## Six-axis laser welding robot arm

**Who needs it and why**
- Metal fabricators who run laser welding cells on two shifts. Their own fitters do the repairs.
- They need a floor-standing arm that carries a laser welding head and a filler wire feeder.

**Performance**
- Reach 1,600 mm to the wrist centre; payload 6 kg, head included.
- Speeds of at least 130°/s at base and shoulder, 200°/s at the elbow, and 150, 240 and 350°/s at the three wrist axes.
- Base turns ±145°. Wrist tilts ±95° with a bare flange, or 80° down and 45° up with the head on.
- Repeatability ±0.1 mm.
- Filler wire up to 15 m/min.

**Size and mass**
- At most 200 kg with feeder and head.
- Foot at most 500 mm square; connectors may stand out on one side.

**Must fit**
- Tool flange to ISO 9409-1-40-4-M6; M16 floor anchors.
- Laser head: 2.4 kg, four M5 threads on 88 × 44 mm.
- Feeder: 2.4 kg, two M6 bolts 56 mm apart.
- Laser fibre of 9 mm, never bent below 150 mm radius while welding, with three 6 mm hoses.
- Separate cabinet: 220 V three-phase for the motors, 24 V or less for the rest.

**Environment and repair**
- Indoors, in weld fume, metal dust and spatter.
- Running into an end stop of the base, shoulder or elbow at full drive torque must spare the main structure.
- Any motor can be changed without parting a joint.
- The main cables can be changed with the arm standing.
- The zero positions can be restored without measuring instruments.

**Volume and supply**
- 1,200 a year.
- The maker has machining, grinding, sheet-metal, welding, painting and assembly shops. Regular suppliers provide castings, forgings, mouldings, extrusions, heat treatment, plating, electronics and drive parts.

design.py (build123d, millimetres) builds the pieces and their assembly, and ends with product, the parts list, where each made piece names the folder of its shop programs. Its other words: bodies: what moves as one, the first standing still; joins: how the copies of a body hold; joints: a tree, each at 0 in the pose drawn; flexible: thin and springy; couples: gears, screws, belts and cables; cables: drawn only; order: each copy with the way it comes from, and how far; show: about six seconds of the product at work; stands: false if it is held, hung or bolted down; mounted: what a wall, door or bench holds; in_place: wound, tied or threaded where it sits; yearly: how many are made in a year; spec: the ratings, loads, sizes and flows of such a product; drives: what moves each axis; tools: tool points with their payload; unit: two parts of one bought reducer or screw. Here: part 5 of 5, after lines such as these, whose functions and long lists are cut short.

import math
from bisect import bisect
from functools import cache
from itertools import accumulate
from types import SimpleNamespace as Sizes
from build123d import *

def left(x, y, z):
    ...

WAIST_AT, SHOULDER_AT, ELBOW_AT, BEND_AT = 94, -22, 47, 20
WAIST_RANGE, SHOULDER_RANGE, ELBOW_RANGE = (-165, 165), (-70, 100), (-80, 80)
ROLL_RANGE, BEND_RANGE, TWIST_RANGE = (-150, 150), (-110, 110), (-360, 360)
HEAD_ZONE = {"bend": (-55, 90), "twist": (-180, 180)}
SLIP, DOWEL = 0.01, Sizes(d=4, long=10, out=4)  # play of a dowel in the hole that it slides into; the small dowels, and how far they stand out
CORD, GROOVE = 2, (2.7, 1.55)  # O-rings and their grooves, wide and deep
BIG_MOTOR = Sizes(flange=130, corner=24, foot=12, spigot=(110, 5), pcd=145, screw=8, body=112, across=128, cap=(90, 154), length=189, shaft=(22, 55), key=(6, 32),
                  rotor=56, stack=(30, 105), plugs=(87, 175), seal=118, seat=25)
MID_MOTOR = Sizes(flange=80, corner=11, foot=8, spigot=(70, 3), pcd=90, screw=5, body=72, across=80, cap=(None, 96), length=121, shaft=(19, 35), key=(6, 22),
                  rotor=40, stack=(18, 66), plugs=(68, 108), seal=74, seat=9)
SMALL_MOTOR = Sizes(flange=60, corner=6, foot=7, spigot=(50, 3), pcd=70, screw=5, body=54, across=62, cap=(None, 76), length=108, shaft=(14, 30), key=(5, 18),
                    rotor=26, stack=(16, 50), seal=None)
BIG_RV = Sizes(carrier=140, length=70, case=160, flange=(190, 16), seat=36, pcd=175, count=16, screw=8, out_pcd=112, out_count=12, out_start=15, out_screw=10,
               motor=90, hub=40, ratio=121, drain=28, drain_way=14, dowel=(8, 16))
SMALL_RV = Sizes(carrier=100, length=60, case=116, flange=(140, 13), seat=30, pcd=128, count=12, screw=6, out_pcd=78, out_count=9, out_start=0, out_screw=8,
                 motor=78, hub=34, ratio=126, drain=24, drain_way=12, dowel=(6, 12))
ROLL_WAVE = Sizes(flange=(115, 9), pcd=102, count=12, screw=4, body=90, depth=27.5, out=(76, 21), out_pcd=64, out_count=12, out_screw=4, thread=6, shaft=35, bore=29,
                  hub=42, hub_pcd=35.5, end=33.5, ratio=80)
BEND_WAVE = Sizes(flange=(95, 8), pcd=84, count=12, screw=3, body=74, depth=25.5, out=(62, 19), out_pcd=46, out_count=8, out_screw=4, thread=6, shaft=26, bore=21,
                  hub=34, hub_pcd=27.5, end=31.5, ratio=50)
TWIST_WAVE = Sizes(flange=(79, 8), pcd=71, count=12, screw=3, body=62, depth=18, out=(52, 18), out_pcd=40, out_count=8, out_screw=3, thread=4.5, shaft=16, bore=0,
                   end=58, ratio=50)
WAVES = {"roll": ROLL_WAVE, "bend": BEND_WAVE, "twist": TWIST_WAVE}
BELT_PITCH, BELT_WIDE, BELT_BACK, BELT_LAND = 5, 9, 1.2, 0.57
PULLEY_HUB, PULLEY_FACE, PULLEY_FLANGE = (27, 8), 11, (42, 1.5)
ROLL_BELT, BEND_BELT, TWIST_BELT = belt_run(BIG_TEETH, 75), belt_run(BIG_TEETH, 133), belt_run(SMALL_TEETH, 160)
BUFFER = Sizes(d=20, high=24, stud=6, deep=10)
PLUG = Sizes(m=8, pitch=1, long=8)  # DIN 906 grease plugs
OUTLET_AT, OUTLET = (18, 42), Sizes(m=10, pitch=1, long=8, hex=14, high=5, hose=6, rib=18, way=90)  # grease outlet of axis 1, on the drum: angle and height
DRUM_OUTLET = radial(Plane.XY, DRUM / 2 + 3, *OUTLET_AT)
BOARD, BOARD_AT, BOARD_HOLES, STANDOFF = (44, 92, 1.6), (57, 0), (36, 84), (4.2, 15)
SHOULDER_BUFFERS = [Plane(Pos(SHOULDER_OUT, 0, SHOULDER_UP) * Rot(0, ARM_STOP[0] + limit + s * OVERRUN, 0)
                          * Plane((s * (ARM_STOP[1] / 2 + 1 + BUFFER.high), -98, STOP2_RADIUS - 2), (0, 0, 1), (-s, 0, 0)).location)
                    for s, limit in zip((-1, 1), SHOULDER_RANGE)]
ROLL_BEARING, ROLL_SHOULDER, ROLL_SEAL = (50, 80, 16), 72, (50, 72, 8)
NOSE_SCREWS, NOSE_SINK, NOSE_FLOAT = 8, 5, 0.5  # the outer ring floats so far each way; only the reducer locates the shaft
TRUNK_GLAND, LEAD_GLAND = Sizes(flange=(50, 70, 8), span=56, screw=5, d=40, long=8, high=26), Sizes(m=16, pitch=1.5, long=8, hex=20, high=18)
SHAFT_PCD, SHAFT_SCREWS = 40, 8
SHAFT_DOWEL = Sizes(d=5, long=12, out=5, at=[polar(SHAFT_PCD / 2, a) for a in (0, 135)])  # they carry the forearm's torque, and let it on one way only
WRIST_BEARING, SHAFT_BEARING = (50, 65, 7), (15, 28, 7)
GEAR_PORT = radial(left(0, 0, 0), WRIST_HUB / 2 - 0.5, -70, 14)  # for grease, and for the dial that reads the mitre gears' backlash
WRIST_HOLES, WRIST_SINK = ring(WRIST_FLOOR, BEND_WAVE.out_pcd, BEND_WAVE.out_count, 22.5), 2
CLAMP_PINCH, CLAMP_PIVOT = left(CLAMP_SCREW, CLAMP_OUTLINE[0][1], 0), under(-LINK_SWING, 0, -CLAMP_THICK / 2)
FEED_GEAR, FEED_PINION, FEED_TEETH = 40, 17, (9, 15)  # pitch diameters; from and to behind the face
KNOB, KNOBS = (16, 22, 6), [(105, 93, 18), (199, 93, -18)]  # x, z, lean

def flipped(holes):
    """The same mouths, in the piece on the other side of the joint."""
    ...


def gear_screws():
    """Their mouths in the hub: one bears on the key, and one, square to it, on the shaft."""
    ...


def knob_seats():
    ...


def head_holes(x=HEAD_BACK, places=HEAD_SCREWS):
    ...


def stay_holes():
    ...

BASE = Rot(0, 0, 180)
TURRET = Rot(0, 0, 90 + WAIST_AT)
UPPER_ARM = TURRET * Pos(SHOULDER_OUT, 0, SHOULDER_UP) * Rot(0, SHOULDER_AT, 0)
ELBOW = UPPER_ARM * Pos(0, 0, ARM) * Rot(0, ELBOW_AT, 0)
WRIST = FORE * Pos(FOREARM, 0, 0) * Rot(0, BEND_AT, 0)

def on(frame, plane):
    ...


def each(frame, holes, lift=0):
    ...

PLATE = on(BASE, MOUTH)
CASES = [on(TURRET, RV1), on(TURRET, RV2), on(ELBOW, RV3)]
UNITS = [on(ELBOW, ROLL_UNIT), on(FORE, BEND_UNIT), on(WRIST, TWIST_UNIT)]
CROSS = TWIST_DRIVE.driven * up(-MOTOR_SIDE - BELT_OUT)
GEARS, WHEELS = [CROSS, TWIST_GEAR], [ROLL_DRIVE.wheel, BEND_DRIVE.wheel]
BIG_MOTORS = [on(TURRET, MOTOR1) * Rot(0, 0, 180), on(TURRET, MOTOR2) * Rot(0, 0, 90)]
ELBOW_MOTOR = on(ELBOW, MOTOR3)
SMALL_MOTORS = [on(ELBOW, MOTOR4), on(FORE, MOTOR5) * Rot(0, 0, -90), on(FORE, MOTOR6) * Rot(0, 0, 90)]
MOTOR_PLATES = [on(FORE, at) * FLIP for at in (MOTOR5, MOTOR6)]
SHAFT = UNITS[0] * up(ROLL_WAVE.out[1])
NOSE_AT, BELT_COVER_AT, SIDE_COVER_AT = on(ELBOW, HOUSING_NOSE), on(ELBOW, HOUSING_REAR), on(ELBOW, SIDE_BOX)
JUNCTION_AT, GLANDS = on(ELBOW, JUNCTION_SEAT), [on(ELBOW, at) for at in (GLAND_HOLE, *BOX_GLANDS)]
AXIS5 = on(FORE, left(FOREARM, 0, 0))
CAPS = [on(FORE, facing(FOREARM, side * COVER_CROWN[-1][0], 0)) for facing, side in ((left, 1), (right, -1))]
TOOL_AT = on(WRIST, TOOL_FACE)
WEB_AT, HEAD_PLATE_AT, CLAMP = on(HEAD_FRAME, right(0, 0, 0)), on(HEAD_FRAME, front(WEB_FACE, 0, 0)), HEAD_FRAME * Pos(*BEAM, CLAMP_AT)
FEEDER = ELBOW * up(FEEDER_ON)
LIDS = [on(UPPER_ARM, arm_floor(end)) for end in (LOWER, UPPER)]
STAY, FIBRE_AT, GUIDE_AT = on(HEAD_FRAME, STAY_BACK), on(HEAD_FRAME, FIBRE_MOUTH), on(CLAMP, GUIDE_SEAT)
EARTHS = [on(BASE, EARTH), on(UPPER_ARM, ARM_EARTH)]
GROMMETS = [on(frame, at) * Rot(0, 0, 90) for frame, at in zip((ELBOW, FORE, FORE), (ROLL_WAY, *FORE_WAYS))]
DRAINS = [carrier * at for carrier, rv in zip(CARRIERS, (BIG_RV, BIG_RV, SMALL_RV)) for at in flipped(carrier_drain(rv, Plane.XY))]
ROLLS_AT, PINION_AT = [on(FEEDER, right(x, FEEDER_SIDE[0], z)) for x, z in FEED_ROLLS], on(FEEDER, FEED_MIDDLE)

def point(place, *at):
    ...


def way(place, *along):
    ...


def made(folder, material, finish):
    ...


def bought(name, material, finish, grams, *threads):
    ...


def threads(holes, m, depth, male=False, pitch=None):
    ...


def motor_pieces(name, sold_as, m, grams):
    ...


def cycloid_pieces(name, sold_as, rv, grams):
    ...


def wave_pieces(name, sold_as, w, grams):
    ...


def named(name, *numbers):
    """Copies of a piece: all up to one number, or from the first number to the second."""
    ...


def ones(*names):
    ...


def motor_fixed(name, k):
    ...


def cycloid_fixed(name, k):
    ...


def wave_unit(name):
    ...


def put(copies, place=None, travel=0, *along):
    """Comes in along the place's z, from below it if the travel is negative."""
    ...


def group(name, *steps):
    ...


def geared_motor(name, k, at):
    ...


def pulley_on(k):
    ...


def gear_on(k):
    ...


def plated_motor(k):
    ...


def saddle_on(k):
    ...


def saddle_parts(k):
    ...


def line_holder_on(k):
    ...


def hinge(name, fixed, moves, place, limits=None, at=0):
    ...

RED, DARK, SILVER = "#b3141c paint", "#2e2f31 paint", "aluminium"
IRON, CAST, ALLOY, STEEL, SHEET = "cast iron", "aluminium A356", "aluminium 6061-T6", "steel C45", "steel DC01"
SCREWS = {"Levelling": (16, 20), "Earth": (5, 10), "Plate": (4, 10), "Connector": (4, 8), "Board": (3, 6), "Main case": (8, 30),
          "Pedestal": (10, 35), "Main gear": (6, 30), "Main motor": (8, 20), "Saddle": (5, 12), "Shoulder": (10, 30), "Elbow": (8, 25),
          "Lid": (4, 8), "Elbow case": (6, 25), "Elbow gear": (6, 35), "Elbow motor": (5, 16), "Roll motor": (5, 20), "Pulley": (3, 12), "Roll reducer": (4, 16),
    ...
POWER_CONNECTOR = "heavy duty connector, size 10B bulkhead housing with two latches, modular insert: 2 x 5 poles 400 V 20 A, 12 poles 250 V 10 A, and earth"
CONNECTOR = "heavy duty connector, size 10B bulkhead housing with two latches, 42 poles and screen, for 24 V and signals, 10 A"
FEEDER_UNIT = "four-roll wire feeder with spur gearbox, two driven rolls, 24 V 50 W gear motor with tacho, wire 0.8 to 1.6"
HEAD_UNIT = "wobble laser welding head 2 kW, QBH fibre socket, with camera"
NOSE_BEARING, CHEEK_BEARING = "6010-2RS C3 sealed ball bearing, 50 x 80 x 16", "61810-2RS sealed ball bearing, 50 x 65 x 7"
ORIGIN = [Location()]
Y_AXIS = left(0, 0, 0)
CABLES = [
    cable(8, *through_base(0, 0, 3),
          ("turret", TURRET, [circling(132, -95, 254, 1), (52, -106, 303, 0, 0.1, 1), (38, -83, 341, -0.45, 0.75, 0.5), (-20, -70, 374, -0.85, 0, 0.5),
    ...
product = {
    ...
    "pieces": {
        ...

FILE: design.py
        "Head plate": made("head_plate", ALLOY, SILVER), "Wire clamp": made("wire_clamp", ALLOY, SILVER), "Wire link": made("wire_link", ALLOY, SILVER),
        "Wire holder": made("wire_holder", ALLOY, SILVER), "Fibre stay": made("fibre_stay", "mild steel S235", "zinc steel"), "Elbow stop pin": made("elbow_pin", STEEL, RED),
        **motor_pieces("Main", "AC servo motor 130 flange, 220 V 1.5 kW, 6 N m at 2500 rpm, 3500 rpm at most, 24 V brake, absolute encoder", BIG_MOTOR,
                       (2400, 3300, 1700, 900, 40)),
        **motor_pieces("Elbow", "AC servo motor 80 flange, 220 V 1 kW, 3.2 N m at 3000 rpm, 5000 rpm at most, 24 V brake, absolute encoder", MID_MOTOR,
                       (870, 1050, 620, 270, 40)),
        **motor_pieces("Wrist", "AC servo motor 60 flange, 220 V 200 W, 0.64 N m at 3000 rpm, 5000 rpm at most, 24 V brake, absolute encoder", SMALL_MOTOR,
                       (450, 370, 260, 70, 40)),
        **cycloid_pieces("Main", "cycloidal reducer, flange 190, 121 to 1, 600 N m rated, 1500 N m peak, grease outlet in the carrier, with main bearings and input gear", BIG_RV,
                         (2800, 5700, 330, 400)),
        **cycloid_pieces("Elbow", "cycloidal reducer, flange 140, 126 to 1, 245 N m rated, 612 N m peak, grease outlet in the carrier, with main bearings and input gear", SMALL_RV,
                         (1400, 2500, 200, 220)),
        **wave_pieces("Roll", "strain wave reducer size 25, 80 to 1, 63 N m, hollow shaft unit with a pilot on each side of the flange", ROLL_WAVE,
                      (1138, 20, 12, 500, 300)),
        **wave_pieces("Bend", "strain wave reducer size 20, 50 to 1, 25 N m, hollow shaft unit", BEND_WAVE, (771, 18, 9, 310, 190)),
        **wave_pieces("Twist", "strain wave reducer size 17, 50 to 1, 16 N m, unit with a keyed input shaft and a pin hole in its flange", TWIST_WAVE, (434, 15, 6, 210, 140)),
        "Main motor O-ring": {"bought": f"ORING {BIG_MOTOR.seal - CORD}x{CORD}"}, "Elbow motor O-ring": {"bought": f"ORING {MID_MOTOR.seal - CORD}x{CORD}"},
        "Nose O-ring": {"bought": f"ORING {ROLL_BEARING[1] - CORD // 2}x{CORD}"}, "Wrist O-ring": {"bought": f"ORING {WRIST_BEARING[1] - CORD // 2}x{CORD}"},
        **{f"{name} screw": {"bought": f"ISO4762 M{m}x{long}"} for name, (m, long) in SCREWS.items()},
        **{f"{name} belt": {**bought(f"timing belt round-tooth 5 mm, 9 wide, endless, {belt.teeth * BELT_PITCH} long, {belt.teeth} teeth", "rubber", "black rubber",
            round(0.15 * belt.teeth)), "flexible": True}
           for name, belt in (("Roll", ROLL_BELT), ("Bend", BEND_BELT), ("Twist", TWIST_BELT))},
        **{f"{name} pulley": bought(f"timing pulley HTD 5M, 24 teeth, 9 mm belt, bore 14, keyway, {kind}", "aluminium 6061", SILVER, grams,
                                    threads([left(0, PULLEY_HUB[0] / 2, PULLEY_HUB[1] / 2).location], 5, 6.5))
           for name, kind, grams in (("Motor", "two flanges", 42), ("Cross", "one flange, on the hub side", 40))},
        **{f"{name} washer": {"bought": f"ISO7089 M{m}"} for name, m in (("Shoulder", 10), ("Elbow", 8), ("Forearm", 5), ("Wrist", 4))},
        "Slot washer": bought("heavy washer DIN7349 5.3 x 15 x 2, steel 200 HV", "steel", "zinc steel", 2.4),
        **{f"{name} dowel": {"bought": f"ISO2338 {d}x{long}"} for name, (d, long) in (
            ("Main", BIG_RV.dowel), ("Elbow", SMALL_RV.dowel), ("Forearm", (SHAFT_DOWEL.d, SHAFT_DOWEL.long)), ("Output", (DOWEL.d, DOWEL.long)),
            ("Bracket", (DOWEL.d, DOWEL.long)))},
        "Diamond pin": bought("diamond locating pin, hardened, shank 4 m6 x 6, head 3.95 x 4 with lands of 1", "alloy steel", "ground steel", 0.9),
        "Mitre gear": bought("straight bevel mitre gear, module 1.5, 20 teeth, bore 10 H7 with keyway 3, hardened", "alloy steel", "blackened steel", 52,
                             threads(gear_screws()[:1], 4, 5.6), threads(gear_screws()[1:], 4, 7)),
        "Gear shim": bought("shim ring DIN988 10 x 16 x 0.5, from a set of 0.1 to 1", "spring steel", "steel", 0.5),
        "Gear key": bought("parallel key DIN6885 A 3 x 3 x 10, steel C45", STEEL, "steel", 0.7),
        "Pulley set screw": {"bought": "ISO4026 M5x6"}, "Gear set screw": {"bought": "ISO4026 M4x5"}, "Guide set screw": {"bought": "ISO4026 M4x6"},
        "Tool dowel": {"bought": "ISO2338 6x14"}, "Standoff": {"bought": f"STANDOFF M3x{STANDOFF[1]}"},
        "Key": bought("parallel key DIN 6885 A 5 x 5 x 14", STEEL, "steel", 2.5),
        "Support washer": bought("support washer DIN 988 S 15 x 21 x 2", "spring steel", "steel", 2.6),
        "Nose bearing outer ring": bought(NOSE_BEARING, "bearing steel", "ground steel", 160),
        "Nose bearing inner ring": bought(NOSE_BEARING, "bearing steel", "ground steel", 100),
        "Wrist bearing outer ring": bought(CHEEK_BEARING, "bearing steel", "ground steel", 30),
        "Wrist bearing inner ring": bought(CHEEK_BEARING, "bearing steel", "ground steel", 21),
        "Shaft bearing outer ring": {"bought": "BEARING 6902"}, "Shaft bearing inner ring": {"bought": "BEARING 6902"},
        "Nose seal": bought("TC radial lip seal 50 x 72 x 8, NBR", "rubber NBR", "black rubber", 34),
        "Liner seal": bought("G radial lip seal 28 x 37 x 4, NBR", "rubber NBR", "black rubber", 3),
        **{f"{name} buffer": bought("stop buffer 20 x 24, M6 stud, polyurethane", "rubber", "black rubber", 14, threads(ORIGIN, BUFFER.stud, BUFFER.deep, True))
           for name in ("Waist", "Shoulder")},
        "Elbow buffer": bought("buffer sleeve 15 x 24 x 22, polyurethane 90 Shore A", "rubber", "#b3141c plastic", 7),
        **{f"{name} plug": bought("taper screw plug DIN906 M8x1, steel, hexagon socket 4", "steel", "zinc steel", 2.4,
                                  threads(ORIGIN, PLUG.m, PLUG.long, True, PLUG.pitch)) for name in ("Grease", "Drain", "Gear")},
        "Drain nipple": bought("straight push-in grease fitting M8x1, for 6 mm hose", "brass", "nickel", 10, threads(ORIGIN, PLUG.m, PLUG.long, True, PLUG.pitch)),
        "Drain outlet": bought("capped grease outlet, taper thread M10x1, for 6 mm hose", "steel", "blackened steel", 8, threads(ORIGIN, OUTLET.m, OUTLET.long, True, OUTLET.pitch)),
        "Saddle clamp": bought("saddle clamp for a 26 mm cable bundle", "steel", "zinc steel", 30),
        "Saddle insert": bought("split rubber insert for a 26 mm saddle, two cables of 10 to 11", "rubber", "black rubber", 7),
        "Fold insert": bought("split rubber insert for a 26 mm saddle, six cables of 6 to 11", "rubber", "black rubber", 5),
        "Dress insert": bought("split rubber insert for a 26 mm saddle, two lines of 5 to 9", "rubber", "black rubber", 9),
        **{f"Line {kind}": bought(f"split hose {kind}, screws at 28, for one line of 9 and three of 6", "PA6", "black plastic", 17) for kind in ("clamp", "guide")},
        "Earth lug": bought("crimp ring terminal M5, 1.5-2.5 mm2, bare", "copper, tinned", "tin", 0.8),
        **{f"{name} {part}": bought(sold_as, *kind) for name, sold_as in (("Power connector", POWER_CONNECTOR), ("Connector", CONNECTOR))
           for part, *kind in (("housing", "aluminium", SILVER, 80), ("insert", "PC", "black plastic", 75), ("latch", "stainless steel", "stainless steel", 18))},
        "Large port plug": bought("blind grommet for a 20 mm hole", "rubber", "black rubber", 4),
        "Small port plug": bought("blind grommet for a 12 mm hole", "rubber", "black rubber", 2),
        "Grommet": bought("slit cable grommet for an 18 mm hole, two leads of 5", "rubber", "black rubber", 2),
        "Hole plug": bought("push-in plug for a 9 mm hole", "rubber", "black rubber", 0.4),
        "Trunk gland": bought("split flange gland with gasket for a 42 mm hole, IP66, slit seal for two plugged cables of 10 to 11", "PA6", "black plastic", 50),
        "Lead gland": bought("split cable gland M16 x 1.5, nylon, IP67, slit seal for a plugged cable of 5", "PA6", "black plastic", 7,
                             threads(ORIGIN, LEAD_GLAND.m, LEAD_GLAND.long, True, LEAD_GLAND.pitch)),
        "Slot grommet": bought("slit oval sealing grommet for a 48 x 20 slot, four leads of 5", "rubber", "black rubber", 11),
        "Junction block": bought("harness junction block with two keyed, latched sockets: 18 poles at 5 mm, 250 V 20 A, and 48 poles at 2.5 mm, 50 V 3 A",
                                 "PA6", "grey plastic", 70),
        "Wire feeder": bought(FEEDER_UNIT, "aluminium and steel", DARK, 2190, threads(each(Location(), knob_seats(), KNOB[1] / 2), KNOB[2], KNOB[1] / 2, True)),
        "Feed roll": bought(FEEDER_UNIT, "steel", "steel", 85), "Feeder pinion": bought(FEEDER_UNIT, "steel", "steel", 15),
        "Pressure knob": bought(FEEDER_UNIT, "PA6", "#c8201c plastic", 8, threads(flipped(ORIGIN), KNOB[2], KNOB[1] / 2)),
        "Laser head": bought(HEAD_UNIT, "aluminium", SILVER, 2400, threads(head_holes(), 5, 12), threads(stay_holes(), 5, 12)),
        "Nozzle tip": bought(HEAD_UNIT, "copper", "copper", 8),
        "Fibre plug": bought("QBH connector of the laser's armoured 9 mm fibre, with its boot", "stainless steel", "stainless steel", 150),
        "Wire guide": bought("filler wire guide tube with contact tip, 8 mm shank", "stainless steel", "stainless steel", 40),
    },
    "bodies": {
        "base": ["Base-1", "Main reducer carrier-1"],
        "turret": [*ones("Turret", "Stop pin", "Saddle insert", "Fold insert"), *named("Shoulder buffer", 2), *cycloid_fixed("Main", 1), *cycloid_fixed("Main", 2), *motor_fixed("Main", 1),
                   *motor_fixed("Main", 2), *named("Main motor O-ring", 2), *named("Main case screw", 32),
                   *named("Main motor screw", 8), *named("Grease plug", 8), *saddle_parts(1), *saddle_parts(4)],
        "waist rotor": ones("Main motor rotor", "Main input gear", "Main gear screw"),
        "shoulder rotor": ["Main motor rotor-2", "Main input gear-2", "Main gear screw-2"],
        "upper arm": [*ones("Upper arm", "Lower lid", "Upper lid", "Elbow reducer carrier"), "Main reducer carrier-2", *named("Shoulder screw", 12),
                      *named("Elbow screw", 9), *named("Shoulder washer", 12), *named("Elbow washer", 9), "Main dowel-2", "Elbow dowel-1", *named("Drain plug", 2),
                      "Earth lug-2", "Earth screw-2",
                      *named("Line guide", 2), *named("Line screw", 4), *named("Elbow stop pin", 2),
                      *named("Lid screw", 6), *named("Elbow buffer", 2), *named("Saddle clamp", 2, 3), *named("Saddle insert", 2, 3), *named("Saddle screw", 3, 6)],
        "elbow": [*ones("Elbow housing", "Elbow motor O-ring", "Roll belt", "Roll reducer housing", "Roll reducer rollers", "Roll input bearing", "Nose bearing outer ring", "Nose cap",
                        "Nose O-ring", "Nose seal", "Belt cover", "Side cover", "Junction block", "Grommet", "Wire feeder", "Liner seal", "Trunk gland", "Line clamp"),
                  *cycloid_fixed("Elbow", 1), *motor_fixed("Elbow", 1), *motor_fixed("Wrist", 1), *named("Elbow case screw", 12), *named("Elbow motor screw", 4),
                  *named("Grease plug", 9, 10), *named("Roll motor screw", 4), *named("Slot washer", 4), *named("Gland screw", 2), *named("Line screw", 5, 6),
                  *named("Roll reducer screw", 12), *named("Nose screw", NOSE_SCREWS), *named("Belt cover screw", 6), *named("Side cover screw", 4),
                  *named("Junction screw", 2), *named("Lead gland", 2), *named("Pressure knob", 2), *named("Feeder screw", 2)],
        "feed": ["Feeder pinion-1"], "rear roll": ["Feed roll-1"], "front roll": ["Feed roll-2"],
        "elbow rotor": ones("Elbow motor rotor", "Elbow input gear", "Elbow gear screw"),
        "roll rotor": ones("Wrist motor rotor", "Motor pulley", "Pulley set screw"),
        "roll input": [*ones("Roll wave generator", "Roll pulley"), *named("Pulley screw", 6)],
        "forearm": [*ones("Forearm", "Roll flexspline", "Hollow shaft", "Liner", "Slot grommet", "Nose bearing inner ring", "Bend belt", "Twist belt",
                          "Bend reducer housing", "Bend reducer rollers", "Bend input bearing", "Bearing carrier", "Wrist bearing inner ring", "Left cover", "Right cover", "Output dowel"),
                    *named("Slot washer", 5, 8), *named("Forearm dowel", 2), *named("Forearm washer", 8), *named("Hole plug", 6), *named("Grommet", 2, 3),
                    *motor_fixed("Wrist", 2), *motor_fixed("Wrist", 3), *named("Shaft flange screw", 12), *named("Forearm screw", 8), *named("Motor plate", 2),
                    *named("Wrist motor screw", 8), *named("Tension screw", 4),
                    *named("Bend reducer screw", 12), *named("Carrier screw", 6), *named("Shaft bearing outer ring", 2), *named("Cover screw", 12),
                    *named("Round cap", 2)],
        "bend rotor": ["Wrist motor rotor-2", "Motor pulley-2", "Pulley set screw-2"],
        "bend input": ["Bend wave generator-1", "Bend pulley-1", *named("Pulley screw", 7, 12)],
        "twist rotor": ["Wrist motor rotor-3", "Motor pulley-3", "Pulley set screw-3"],
        "wrist": [*ones("Wrist body", "Bend flexspline", "Wrist bearing outer ring", "Twist reducer housing", "Twist reducer rollers", "Twist input bearing", "Wrist O-ring", "Gear plug"),
                  *named("Wrist screw", 8), *named("Wrist washer", 8), *named("Twist reducer screw", 12), "Output dowel-2"],
        "cross shaft": [*ones("Cross shaft", "Key", "Support washer", "Mitre gear", "Gear shim", "Gear key", "Cross pulley"), "Pulley set screw-4", *named("Gear set screw", 2),
                        *named("Shaft bearing inner ring", 2)],
        "twist input": ["Twist wave generator-1", "Mitre gear-2", "Gear shim-2", "Gear key-2", *named("Gear set screw", 3, 4)],
        "tool": [*ones("Tool flange", "Twist flexspline", "Tool dowel", "Bracket disc", "Bracket web", "Head plate", "Laser head", "Nozzle tip", "Wire clamp",
                       "Clamp screw", "Wire link", "Link screw", "Wire holder", "Holder screw", "Wire guide", "Guide set screw", "Dress insert", "Fibre plug", "Fibre stay"),
                 *named("Tool flange screw", 8), *named("Disc screw", 4), *named("Web screw", 2), *named("Head plate screw", 2), *named("Head screw", 4),
                 "Output dowel-3", *named("Bracket dowel", 5), "Diamond pin-1", *saddle_parts(6), *named("Stay screw", 2), "Line clamp-2", *named("Line screw", 7, 8)],
    },
    "joins": [*[[copy, "Connector plate-1", "press"] for copy in named("Standoff", 4)],
              *[[copy, "Connector plate-1", "snap"] for copy in named("Small port plug", 2) + ["Large port plug-1"]],
              ["Slot grommet-1", "Hollow shaft-1", "snap"],
              *[[copy, f"Saddle clamp-{k}", "clamp"] for k, copy in enumerate(named("Saddle insert", 3) + named("Fold insert", 2) + ones("Dress insert"), 1)],
              *[[f"Elbow buffer-{k}", f"Elbow stop pin-{k}", "press"] for k in (1, 2)],
              *[[*ones(f"{name.title()} input bearing", f"{name.title()} reducer housing"), "press"] for name in WAVES],
              *[[copy, f"{seat}-1", "press"] for seat, copies in (
                  ("Base", ["Main dowel-1"]), ("Turret", ["Stop pin-1"]), ("Upper arm", ["Main dowel-2", "Elbow dowel-1", *named("Elbow stop pin", 2)]),
                  ("Elbow housing", ones("Grommet", "Nose O-ring")), ("Nose O-ring", ["Nose bearing outer ring-1"]), ("Wrist O-ring", ["Wrist bearing outer ring-1"]),
                  ("Hollow shaft", [*ones("Liner", "Nose bearing inner ring", "Output dowel"), *named("Forearm dowel", 2)]), ("Nose cap", ["Nose seal-1"]),
                  ("Belt cover", ["Liner seal-1"]), ("Forearm", named("Grommet", 2, 3) + named("Hole plug", 6)), ("Bearing carrier", ["Wrist bearing inner ring-1"]),
                  ("Cross shaft", named("Shaft bearing inner ring", 2)), ("Wrist body", ["Output dowel-2", "Wrist O-ring-1"]), ("Tool flange", ["Output dowel-3"]),
                  ("Bracket disc", ["Tool dowel-1"]), ("Bracket web", named("Bracket dowel", 4)), ("Head plate", ["Bracket dowel-5", "Diamond pin-1"])) for copy in copies],
              ["Fibre plug-1", "Laser head-1", "clamp"], ["Round cap-1", "Left cover-1", "glue"], ["Round cap-2", "Right cover-1", "glue"], ["Wire clamp-1", "Laser head-1", "clamp"]],

    "joints": [
        hinge("waist", "base", "turret", TURRET, WAIST_RANGE, WAIST_AT),
        hinge("shoulder", "turret", "upper arm", on(UPPER_ARM, Y_AXIS), SHOULDER_RANGE, SHOULDER_AT),
        hinge("elbow", "upper arm", "elbow", on(ELBOW, Y_AXIS), ELBOW_RANGE, ELBOW_AT), hinge("roll", "elbow", "forearm", SHAFT, ROLL_RANGE),
        hinge("bend", "forearm", "wrist", AXIS5, BEND_RANGE, BEND_AT), hinge("twist", "wrist", "tool", TOOL_AT, TWIST_RANGE),
        hinge("waist rotor", "turret", "waist rotor", BIG_MOTORS[0]), hinge("shoulder rotor", "turret", "shoulder rotor", BIG_MOTORS[1]),
        hinge("elbow rotor", "elbow", "elbow rotor", ELBOW_MOTOR),
        hinge("roll input", "elbow", "roll input", UNITS[0]), hinge("roll rotor", "elbow", "roll rotor", SMALL_MOTORS[0]),
        hinge("bend input", "forearm", "bend input", UNITS[1]), hinge("bend rotor", "forearm", "bend rotor", SMALL_MOTORS[1]),
        # the cross shaft lies on axis 5, and its angle counts from the wrist; motor 6 turns by that angle plus axis 5's, which the controller adds
        hinge("twist input", "wrist", "twist input", UNITS[2]), hinge("cross shaft", "wrist", "cross shaft", CROSS),
        hinge("twist rotor", "forearm", "twist rotor", MOTOR_PLATES[1]),
        hinge("feed", "elbow", "feed", PINION_AT), *[hinge(name, "elbow", name, at) for name, at in zip(("rear roll", "front roll"), ROLLS_AT)],
    ],
    "couples": [
        {"follows": "waist rotor", "drive": "waist", "ratio": -BIG_RV.ratio, "between": ["Main input gear-1", "Main reducer carrier-1"], "unit": True},
        {"follows": "shoulder rotor", "drive": "shoulder", "ratio": BIG_RV.ratio, "between": ["Main input gear-2", "Main reducer carrier-2"], "unit": True},
        {"follows": "elbow rotor", "drive": "elbow", "ratio": -SMALL_RV.ratio, "between": ones("Elbow input gear", "Elbow reducer carrier"), "unit": True},
        *[{"follows": f"{name} input", "drive": name, "ratio": -w.ratio, "between": ones(f"{name.title()} wave generator", f"{name.title()} flexspline"),
           "unit": True} for name, w in WAVES.items()],
        {"follows": "roll rotor", "drive": "roll input", "between": ones("Motor pulley", "Roll pulley"), "belt": "Roll belt-1"},
        {"follows": "bend rotor", "drive": "bend input", "between": ["Motor pulley-2", "Bend pulley-1"], "belt": "Bend belt-1"},
        {"follows": "cross shaft", "drive": "twist input", "ratio": -1, "between": named("Mitre gear", 2)},
        {"follows": "twist rotor", "drive": "cross shaft", "between": ["Motor pulley-3", "Cross pulley-1"], "belt": "Twist belt-1"},
        *[{"follows": name, "drive": "feed", "ratio": -FEED_PINION / FEED_GEAR, "between": [f"Feed roll-{k}", "Feeder pinion-1"], "unit": True}
          for k, name in enumerate(("rear roll", "front roll"), 1)],
    ],
    "drives": [
        {"joint": "waist", "by": ["Main motor stator-1", "Main motor rotor-1"], "rated": 500, "peak": 1250, "speed": 163, "brake": True},
        {"joint": "shoulder", "by": ["Main motor stator-2", "Main motor rotor-2"], "rated": 600, "peak": 1500, "speed": 149, "brake": True},
        {"joint": "elbow", "by": ones("Elbow motor stator", "Elbow motor rotor"), "rated": 200, "peak": 460, "speed": 223, "brake": True},
        {"joint": "roll", "by": ones("Wrist motor stator", "Wrist motor rotor"), "rated": 47, "peak": 137, "speed": 169, "brake": True},
        {"joint": "bend", "by": ["Wrist motor stator-2", "Wrist motor rotor-2"], "rated": 25, "peak": 56, "speed": 270, "brake": True},
        {"joint": "twist", "by": ["Wrist motor stator-3", "Wrist motor rotor-3"], "rated": 16, "peak": 34, "speed": 398, "brake": True, "with": "bend"},
        {"joint": "feed", "by": ones("Wire feeder", "Feeder pinion"), "rated": 0.9, "peak": 1.8, "speed": 2250},  # 15 m of wire a minute
    ],
    "tools": [{"on": "Tool flange-1", "at": point(TOOL_AT, 0, 0, 0), "payload_kg": 6,
               "zone": {name: [v - at for v in HEAD_ZONE[name]] for name, at in (("bend", BEND_AT), ("twist", 0))}}],
    "cables": CABLES,
    "order": [
        put("Base-1"), put(named("Waist buffer", 2), BASE, 30), put("Main dowel-1", BASE, 20), *saddle_on(5), put("Earth lug-1", EARTHS[0], 15),
        put("Earth screw-1", EARTHS[0], 20), put("Drain outlet-1", on(BASE, DRUM_OUTLET), 20),
        group("turret", put("Turret-1"), put("Stop pin-1", TURRET, -40), *saddle_on(4),
              *[put(f"Shoulder buffer-{k}", on(TURRET, at), 15) for k, at in enumerate(SHOULDER_BUFFERS, 1)],
              put(cycloid_fixed("Main", 1) + ["Main reducer carrier-1"], CASES[0], -80), put(named("Main case screw", 16), CASES[0], -50),
              put("Drain nipple-1", DRAINS[0], 15)),
        put("@turret", TURRET, 60), put(named("Pedestal screw", 12), BASE, -60), put(named("Levelling screw", 4), BASE, 30),
        put(cycloid_fixed("Main", 2) + ["Main reducer carrier-2"], CASES[1], -90), put(named("Main case screw", 17, 32), CASES[1], -60),
        *[step for k, at in enumerate(BIG_MOTORS, 1)
          for step in (put(named("Grease plug", 4 * k - 3, 4 * k), at, 20), geared_motor("Main", k, at), put(f"@Main motor {k}", at, 330),
                       put(named("Main motor screw", 4 * k - 3, 4 * k), at, 200))],
        put("Drain plug-1", DRAINS[1], 15),
        group("upper arm", put("Upper arm-1"), put(["Main dowel-2", "Elbow dowel-1"], LIDS[0], -20), put(named("Elbow stop pin", 2), LIDS[1], -40),
              put(named("Elbow buffer", 2), LIDS[1], -30), put("Earth lug-2", EARTHS[1], 15), put("Earth screw-2", EARTHS[1], 120)),
        put("@upper arm", LIDS[0], 60), put(named("Shoulder washer", 12), LIDS[0], 150), put(named("Shoulder screw", 12), LIDS[0], 150),
        group("elbow", put("Elbow housing-1"), put(cycloid_fixed("Elbow", 1) + ["Elbow reducer carrier-1"], CASES[2], -80),
              put(named("Elbow case screw", 12), CASES[2], -50), put("Drain plug-2", DRAINS[2], 15), put("Grommet-1", GROMMETS[0], 15), put("Nose O-ring-1", SHAFT, 20),
              group("roll unit", put(wave_unit("Roll")),
                    group("shaft", put("Hollow shaft-1"), put("Liner-1", SHAFT, -20), put("Output dowel-1", SHAFT, -15), put(named("Forearm dowel", 2), SHAFT, 15)),
                    put("@shaft", SHAFT, 90),
                    put(named("Shaft flange screw", 12), SHAFT, 30),
                    put("Slot grommet-1", SHAFT, 25, 0, 1, 0), put("Roll pulley-1", WHEELS[0], 25), put(named("Pulley screw", 6), WHEELS[0], 25)),
              put("@roll unit", SHAFT, -200), put(named("Roll reducer screw", 12), SHAFT, -60),
              put(ones("Nose bearing outer ring", "Nose bearing inner ring"), SHAFT, 65),
              group("nose cap", put("Nose cap-1"), put("Nose seal-1", SHAFT, 15)), put("@nose cap", SHAFT, 50), put(named("Nose screw", NOSE_SCREWS), SHAFT, 40),
              group("Wrist motor 1", put(motor_fixed("Wrist", 1) + ["Wrist motor rotor-1"]), *pulley_on(1)), put("@Wrist motor 1", SMALL_MOTORS[0], 50),
              put(named("Slot washer", 4), BELT_COVER_AT, 35), put(named("Roll motor screw", 4), BELT_COVER_AT, 35),
              {"put": ["Roll belt-1"], "in_place": "wound"}, group("belt cover", put("Belt cover-1"), put("Liner seal-1", BELT_COVER_AT, 10)),
              put("@belt cover", BELT_COVER_AT, 40), put(named("Belt cover screw", 6), BELT_COVER_AT, 40),
              put("Junction block-1", JUNCTION_AT, 80), put(named("Junction screw", 2), JUNCTION_AT, 70), put(named("Lead gland", 2), GLANDS[1], 15)),
        put("@elbow", CASES[2], 40), put(named("Elbow washer", 9), LIDS[1], 110), put(named("Elbow screw", 9), LIDS[1], 110),
        put("Trunk gland-1", GLANDS[0], 20), put(named("Gland screw", 2), GLANDS[0], 160),
        put("Side cover-1", SIDE_COVER_AT, 30), put(named("Side cover screw", 4), SIDE_COVER_AT, 30),
        put("Lower lid-1", LIDS[0], 150), put("Upper lid-1", LIDS[1], 110), put(named("Lid screw", 6), LIDS[0], 140),
        put(named("Grease plug", 9, 10), ELBOW_MOTOR, 40), geared_motor("Elbow", 1, ELBOW_MOTOR), put("@Elbow motor 1", ELBOW_MOTOR, 110),
        put(named("Elbow motor screw", 4), ELBOW_MOTOR, 130),
        put("Forearm-1", SHAFT, 40),
        *[step for k in range(1, SHAFT_SCREWS + 1)  # each with its washer on, by a long driver along the channel, while the fork is empty
          for step in (group(f"forearm screw {k}", put(f"Forearm screw-{k}"), put(f"Forearm washer-{k}", SHAFT, -25)), put(f"@forearm screw {k}", SHAFT, 300))],
        put(named("Hole plug", 3) + ["Grommet-2"], AXIS5, 30), put(named("Hole plug", 4, 6) + ["Grommet-3"], AXIS5, -30),
        put(wave_unit("Bend"), AXIS5, 160), put(named("Bend reducer screw", 12), AXIS5, 130), put("Bend pulley-1", WHEELS[1], 20),
        put(named("Pulley screw", 7, 12), WHEELS[1], 20),
        group("wrist body", put("Wrist body-1"), put("Wrist O-ring-1", AXIS5, 15)),
        {"put": ["@wrist body"], "path": [[2.5 * v for v in way(AXIS5)], [130 * v for v in way(TOOL_AT)]]}, put("Output dowel-2", AXIS5, 110),
        *[step for k in range(1, len(WRIST_HOLES) + 1)
          for step in (group(f"wrist screw {k}", put(f"Wrist screw-{k}"), put(f"Wrist washer-{k}", AXIS5, -15)), put(f"@wrist screw {k}", AXIS5, 110))],
        group("twist unit", put(wave_unit("Twist")), *gear_on(2)),
        put("@twist unit", TOOL_AT, 75), put(named("Twist reducer screw", 12), TOOL_AT, 25),
        group("carrier", put("Bearing carrier-1"), put(ones("Wrist bearing outer ring", "Wrist bearing inner ring"), AXIS5, -15),
              put(ones("Shaft bearing outer ring", "Shaft bearing inner ring"), AXIS5, -15), put("Cross shaft-1", AXIS5, -60),
              put(["Shaft bearing outer ring-2", "Shaft bearing inner ring-2"], AXIS5, 35),
              put("Support washer-1", AXIS5, 30), put("Key-1", CROSS, 10, 1, 0, 0), *pulley_on(4), *gear_on(1)),
        put("@carrier", AXIS5, 70), put(named("Carrier screw", 6), AXIS5, 25), put("Gear plug-1", on(WRIST, GEAR_PORT), 15),
        *plated_motor(2), *plated_motor(3), {"put": ones("Bend belt", "Twist belt"), "in_place": "wound"},  # each is hung slack on its motor's pulley and slid onto the driven one
        *[step for k, (name, at) in enumerate(zip(("Left", "Right"), CAPS), 1)
          for step in (put(f"{name} cover-1", at, 30), put(named("Cover screw", 6 * k - 5, 6 * k), at, 35), put(f"Round cap-{k}", at, 15))],
        *saddle_on(1), *saddle_on(2), *saddle_on(3),
        group("connector plate", put("Connector plate-1"), put(named("Standoff", 4), PLATE, 20), put(["Large port plug-1", *named("Small port plug", 2)], PLATE, 15),
              *[put([*ones(f"{name} housing", f"{name} insert"), *named(f"{name} latch", 2)], PLATE, 45) for name in ("Power connector", "Connector")],
              put(named("Connector screw", 8), PLATE, 35),
              put("Battery board-1", PLATE, -15), put(named("Board screw", 4), PLATE, -15)),
        put("@connector plate", PLATE, 45), put(named("Plate screw", 6), PLATE, 35),
        put("Tool flange-1", TOOL_AT, 15), put("Output dowel-3", TOOL_AT, 25), put(named("Tool flange screw", 8), TOOL_AT, 30),
        group("bracket", put("Bracket web-1"), put(named("Bracket dowel", 2), TOOL_AT, -15), put(named("Bracket dowel", 3, 4), HEAD_PLATE_AT, 15),
              put("Bracket disc-1", TOOL_AT, -15), put(named("Web screw", 2), TOOL_AT, -25), put("Tool dowel-1", TOOL_AT, -15)),
        put("@bracket", TOOL_AT, 15), put(named("Disc screw", 4), TOOL_AT, 25),
        group("head plate", put("Head plate-1"), put(["Bracket dowel-5", "Diamond pin-1"], HEAD_PLATE_AT, 15)),
        put("@head plate", HEAD_PLATE_AT, 15), put(named("Head plate screw", 2), HEAD_PLATE_AT, 25),
        group("head", put(ones("Laser head", "Nozzle tip")), put("Fibre stay-1", STAY, -15), put(named("Stay screw", 2), STAY, -25)),
        put("@head", HEAD_PLATE_AT, 20), put(named("Head screw", 4), HEAD_PLATE_AT, -25), *saddle_on(6),
        group("collar", put("Wire clamp-1"), put("Wire link-1", CLAMP, -15), put("Link screw-1", CLAMP, -25)),
        put("@collar", CLAMP, -110), put("Clamp screw-1", on(CLAMP, CLAMP_PINCH), 35),
        group("guide", put("Wire holder-1"), put("Wire guide-1", GUIDE_AT, 95), put("Guide set screw-1", GUIDE_AT, 12, 0, 1, 0)),
        put("@guide", GUIDE_AT, 40, 0, 1, 0), put("Holder screw-1", GUIDE_AT, 20, 0, 1, 0),
        put("Fibre plug-1", FIBRE_AT, 40), *[step for k in range(1, 5) for step in line_holder_on(k)],
        put(["Wire feeder-1", "Feeder pinion-1", *named("Feed roll", 2), *named("Pressure knob", 2)], FEEDER, 20), put(named("Feeder screw", 2), FEEDER, 110),
    ],
    "show": [
        {"move": {"waist": -40, "shoulder": 40, "elbow": -22, "bend": -18}, "seconds": 1.3},
        {"move": {"waist": -15, "shoulder": 34, "elbow": -14, "bend": -20, "twist": 25, "feed": 540}, "seconds": 1.5, "steady": True},
        {"move": {"waist": 10, "shoulder": 44, "elbow": -30, "roll": 45, "bend": 25, "twist": -60}, "seconds": 1.2},
        {"move": {"waist": -20, "shoulder": 10, "elbow": -50, "roll": -110, "bend": 30, "twist": 90}, "seconds": 1.1},
        {"move": {"waist": 0, "shoulder": 0, "elbow": 0, "roll": 0, "bend": 0, "twist": 0}, "seconds": 1.1},
    ],
    "spec": {"grams": 172000, "volts": 220, "mates": [["Tool flange-1", "PCD 40"]]},
    "stands": False,
    "mounted": ["Base-1"],
}
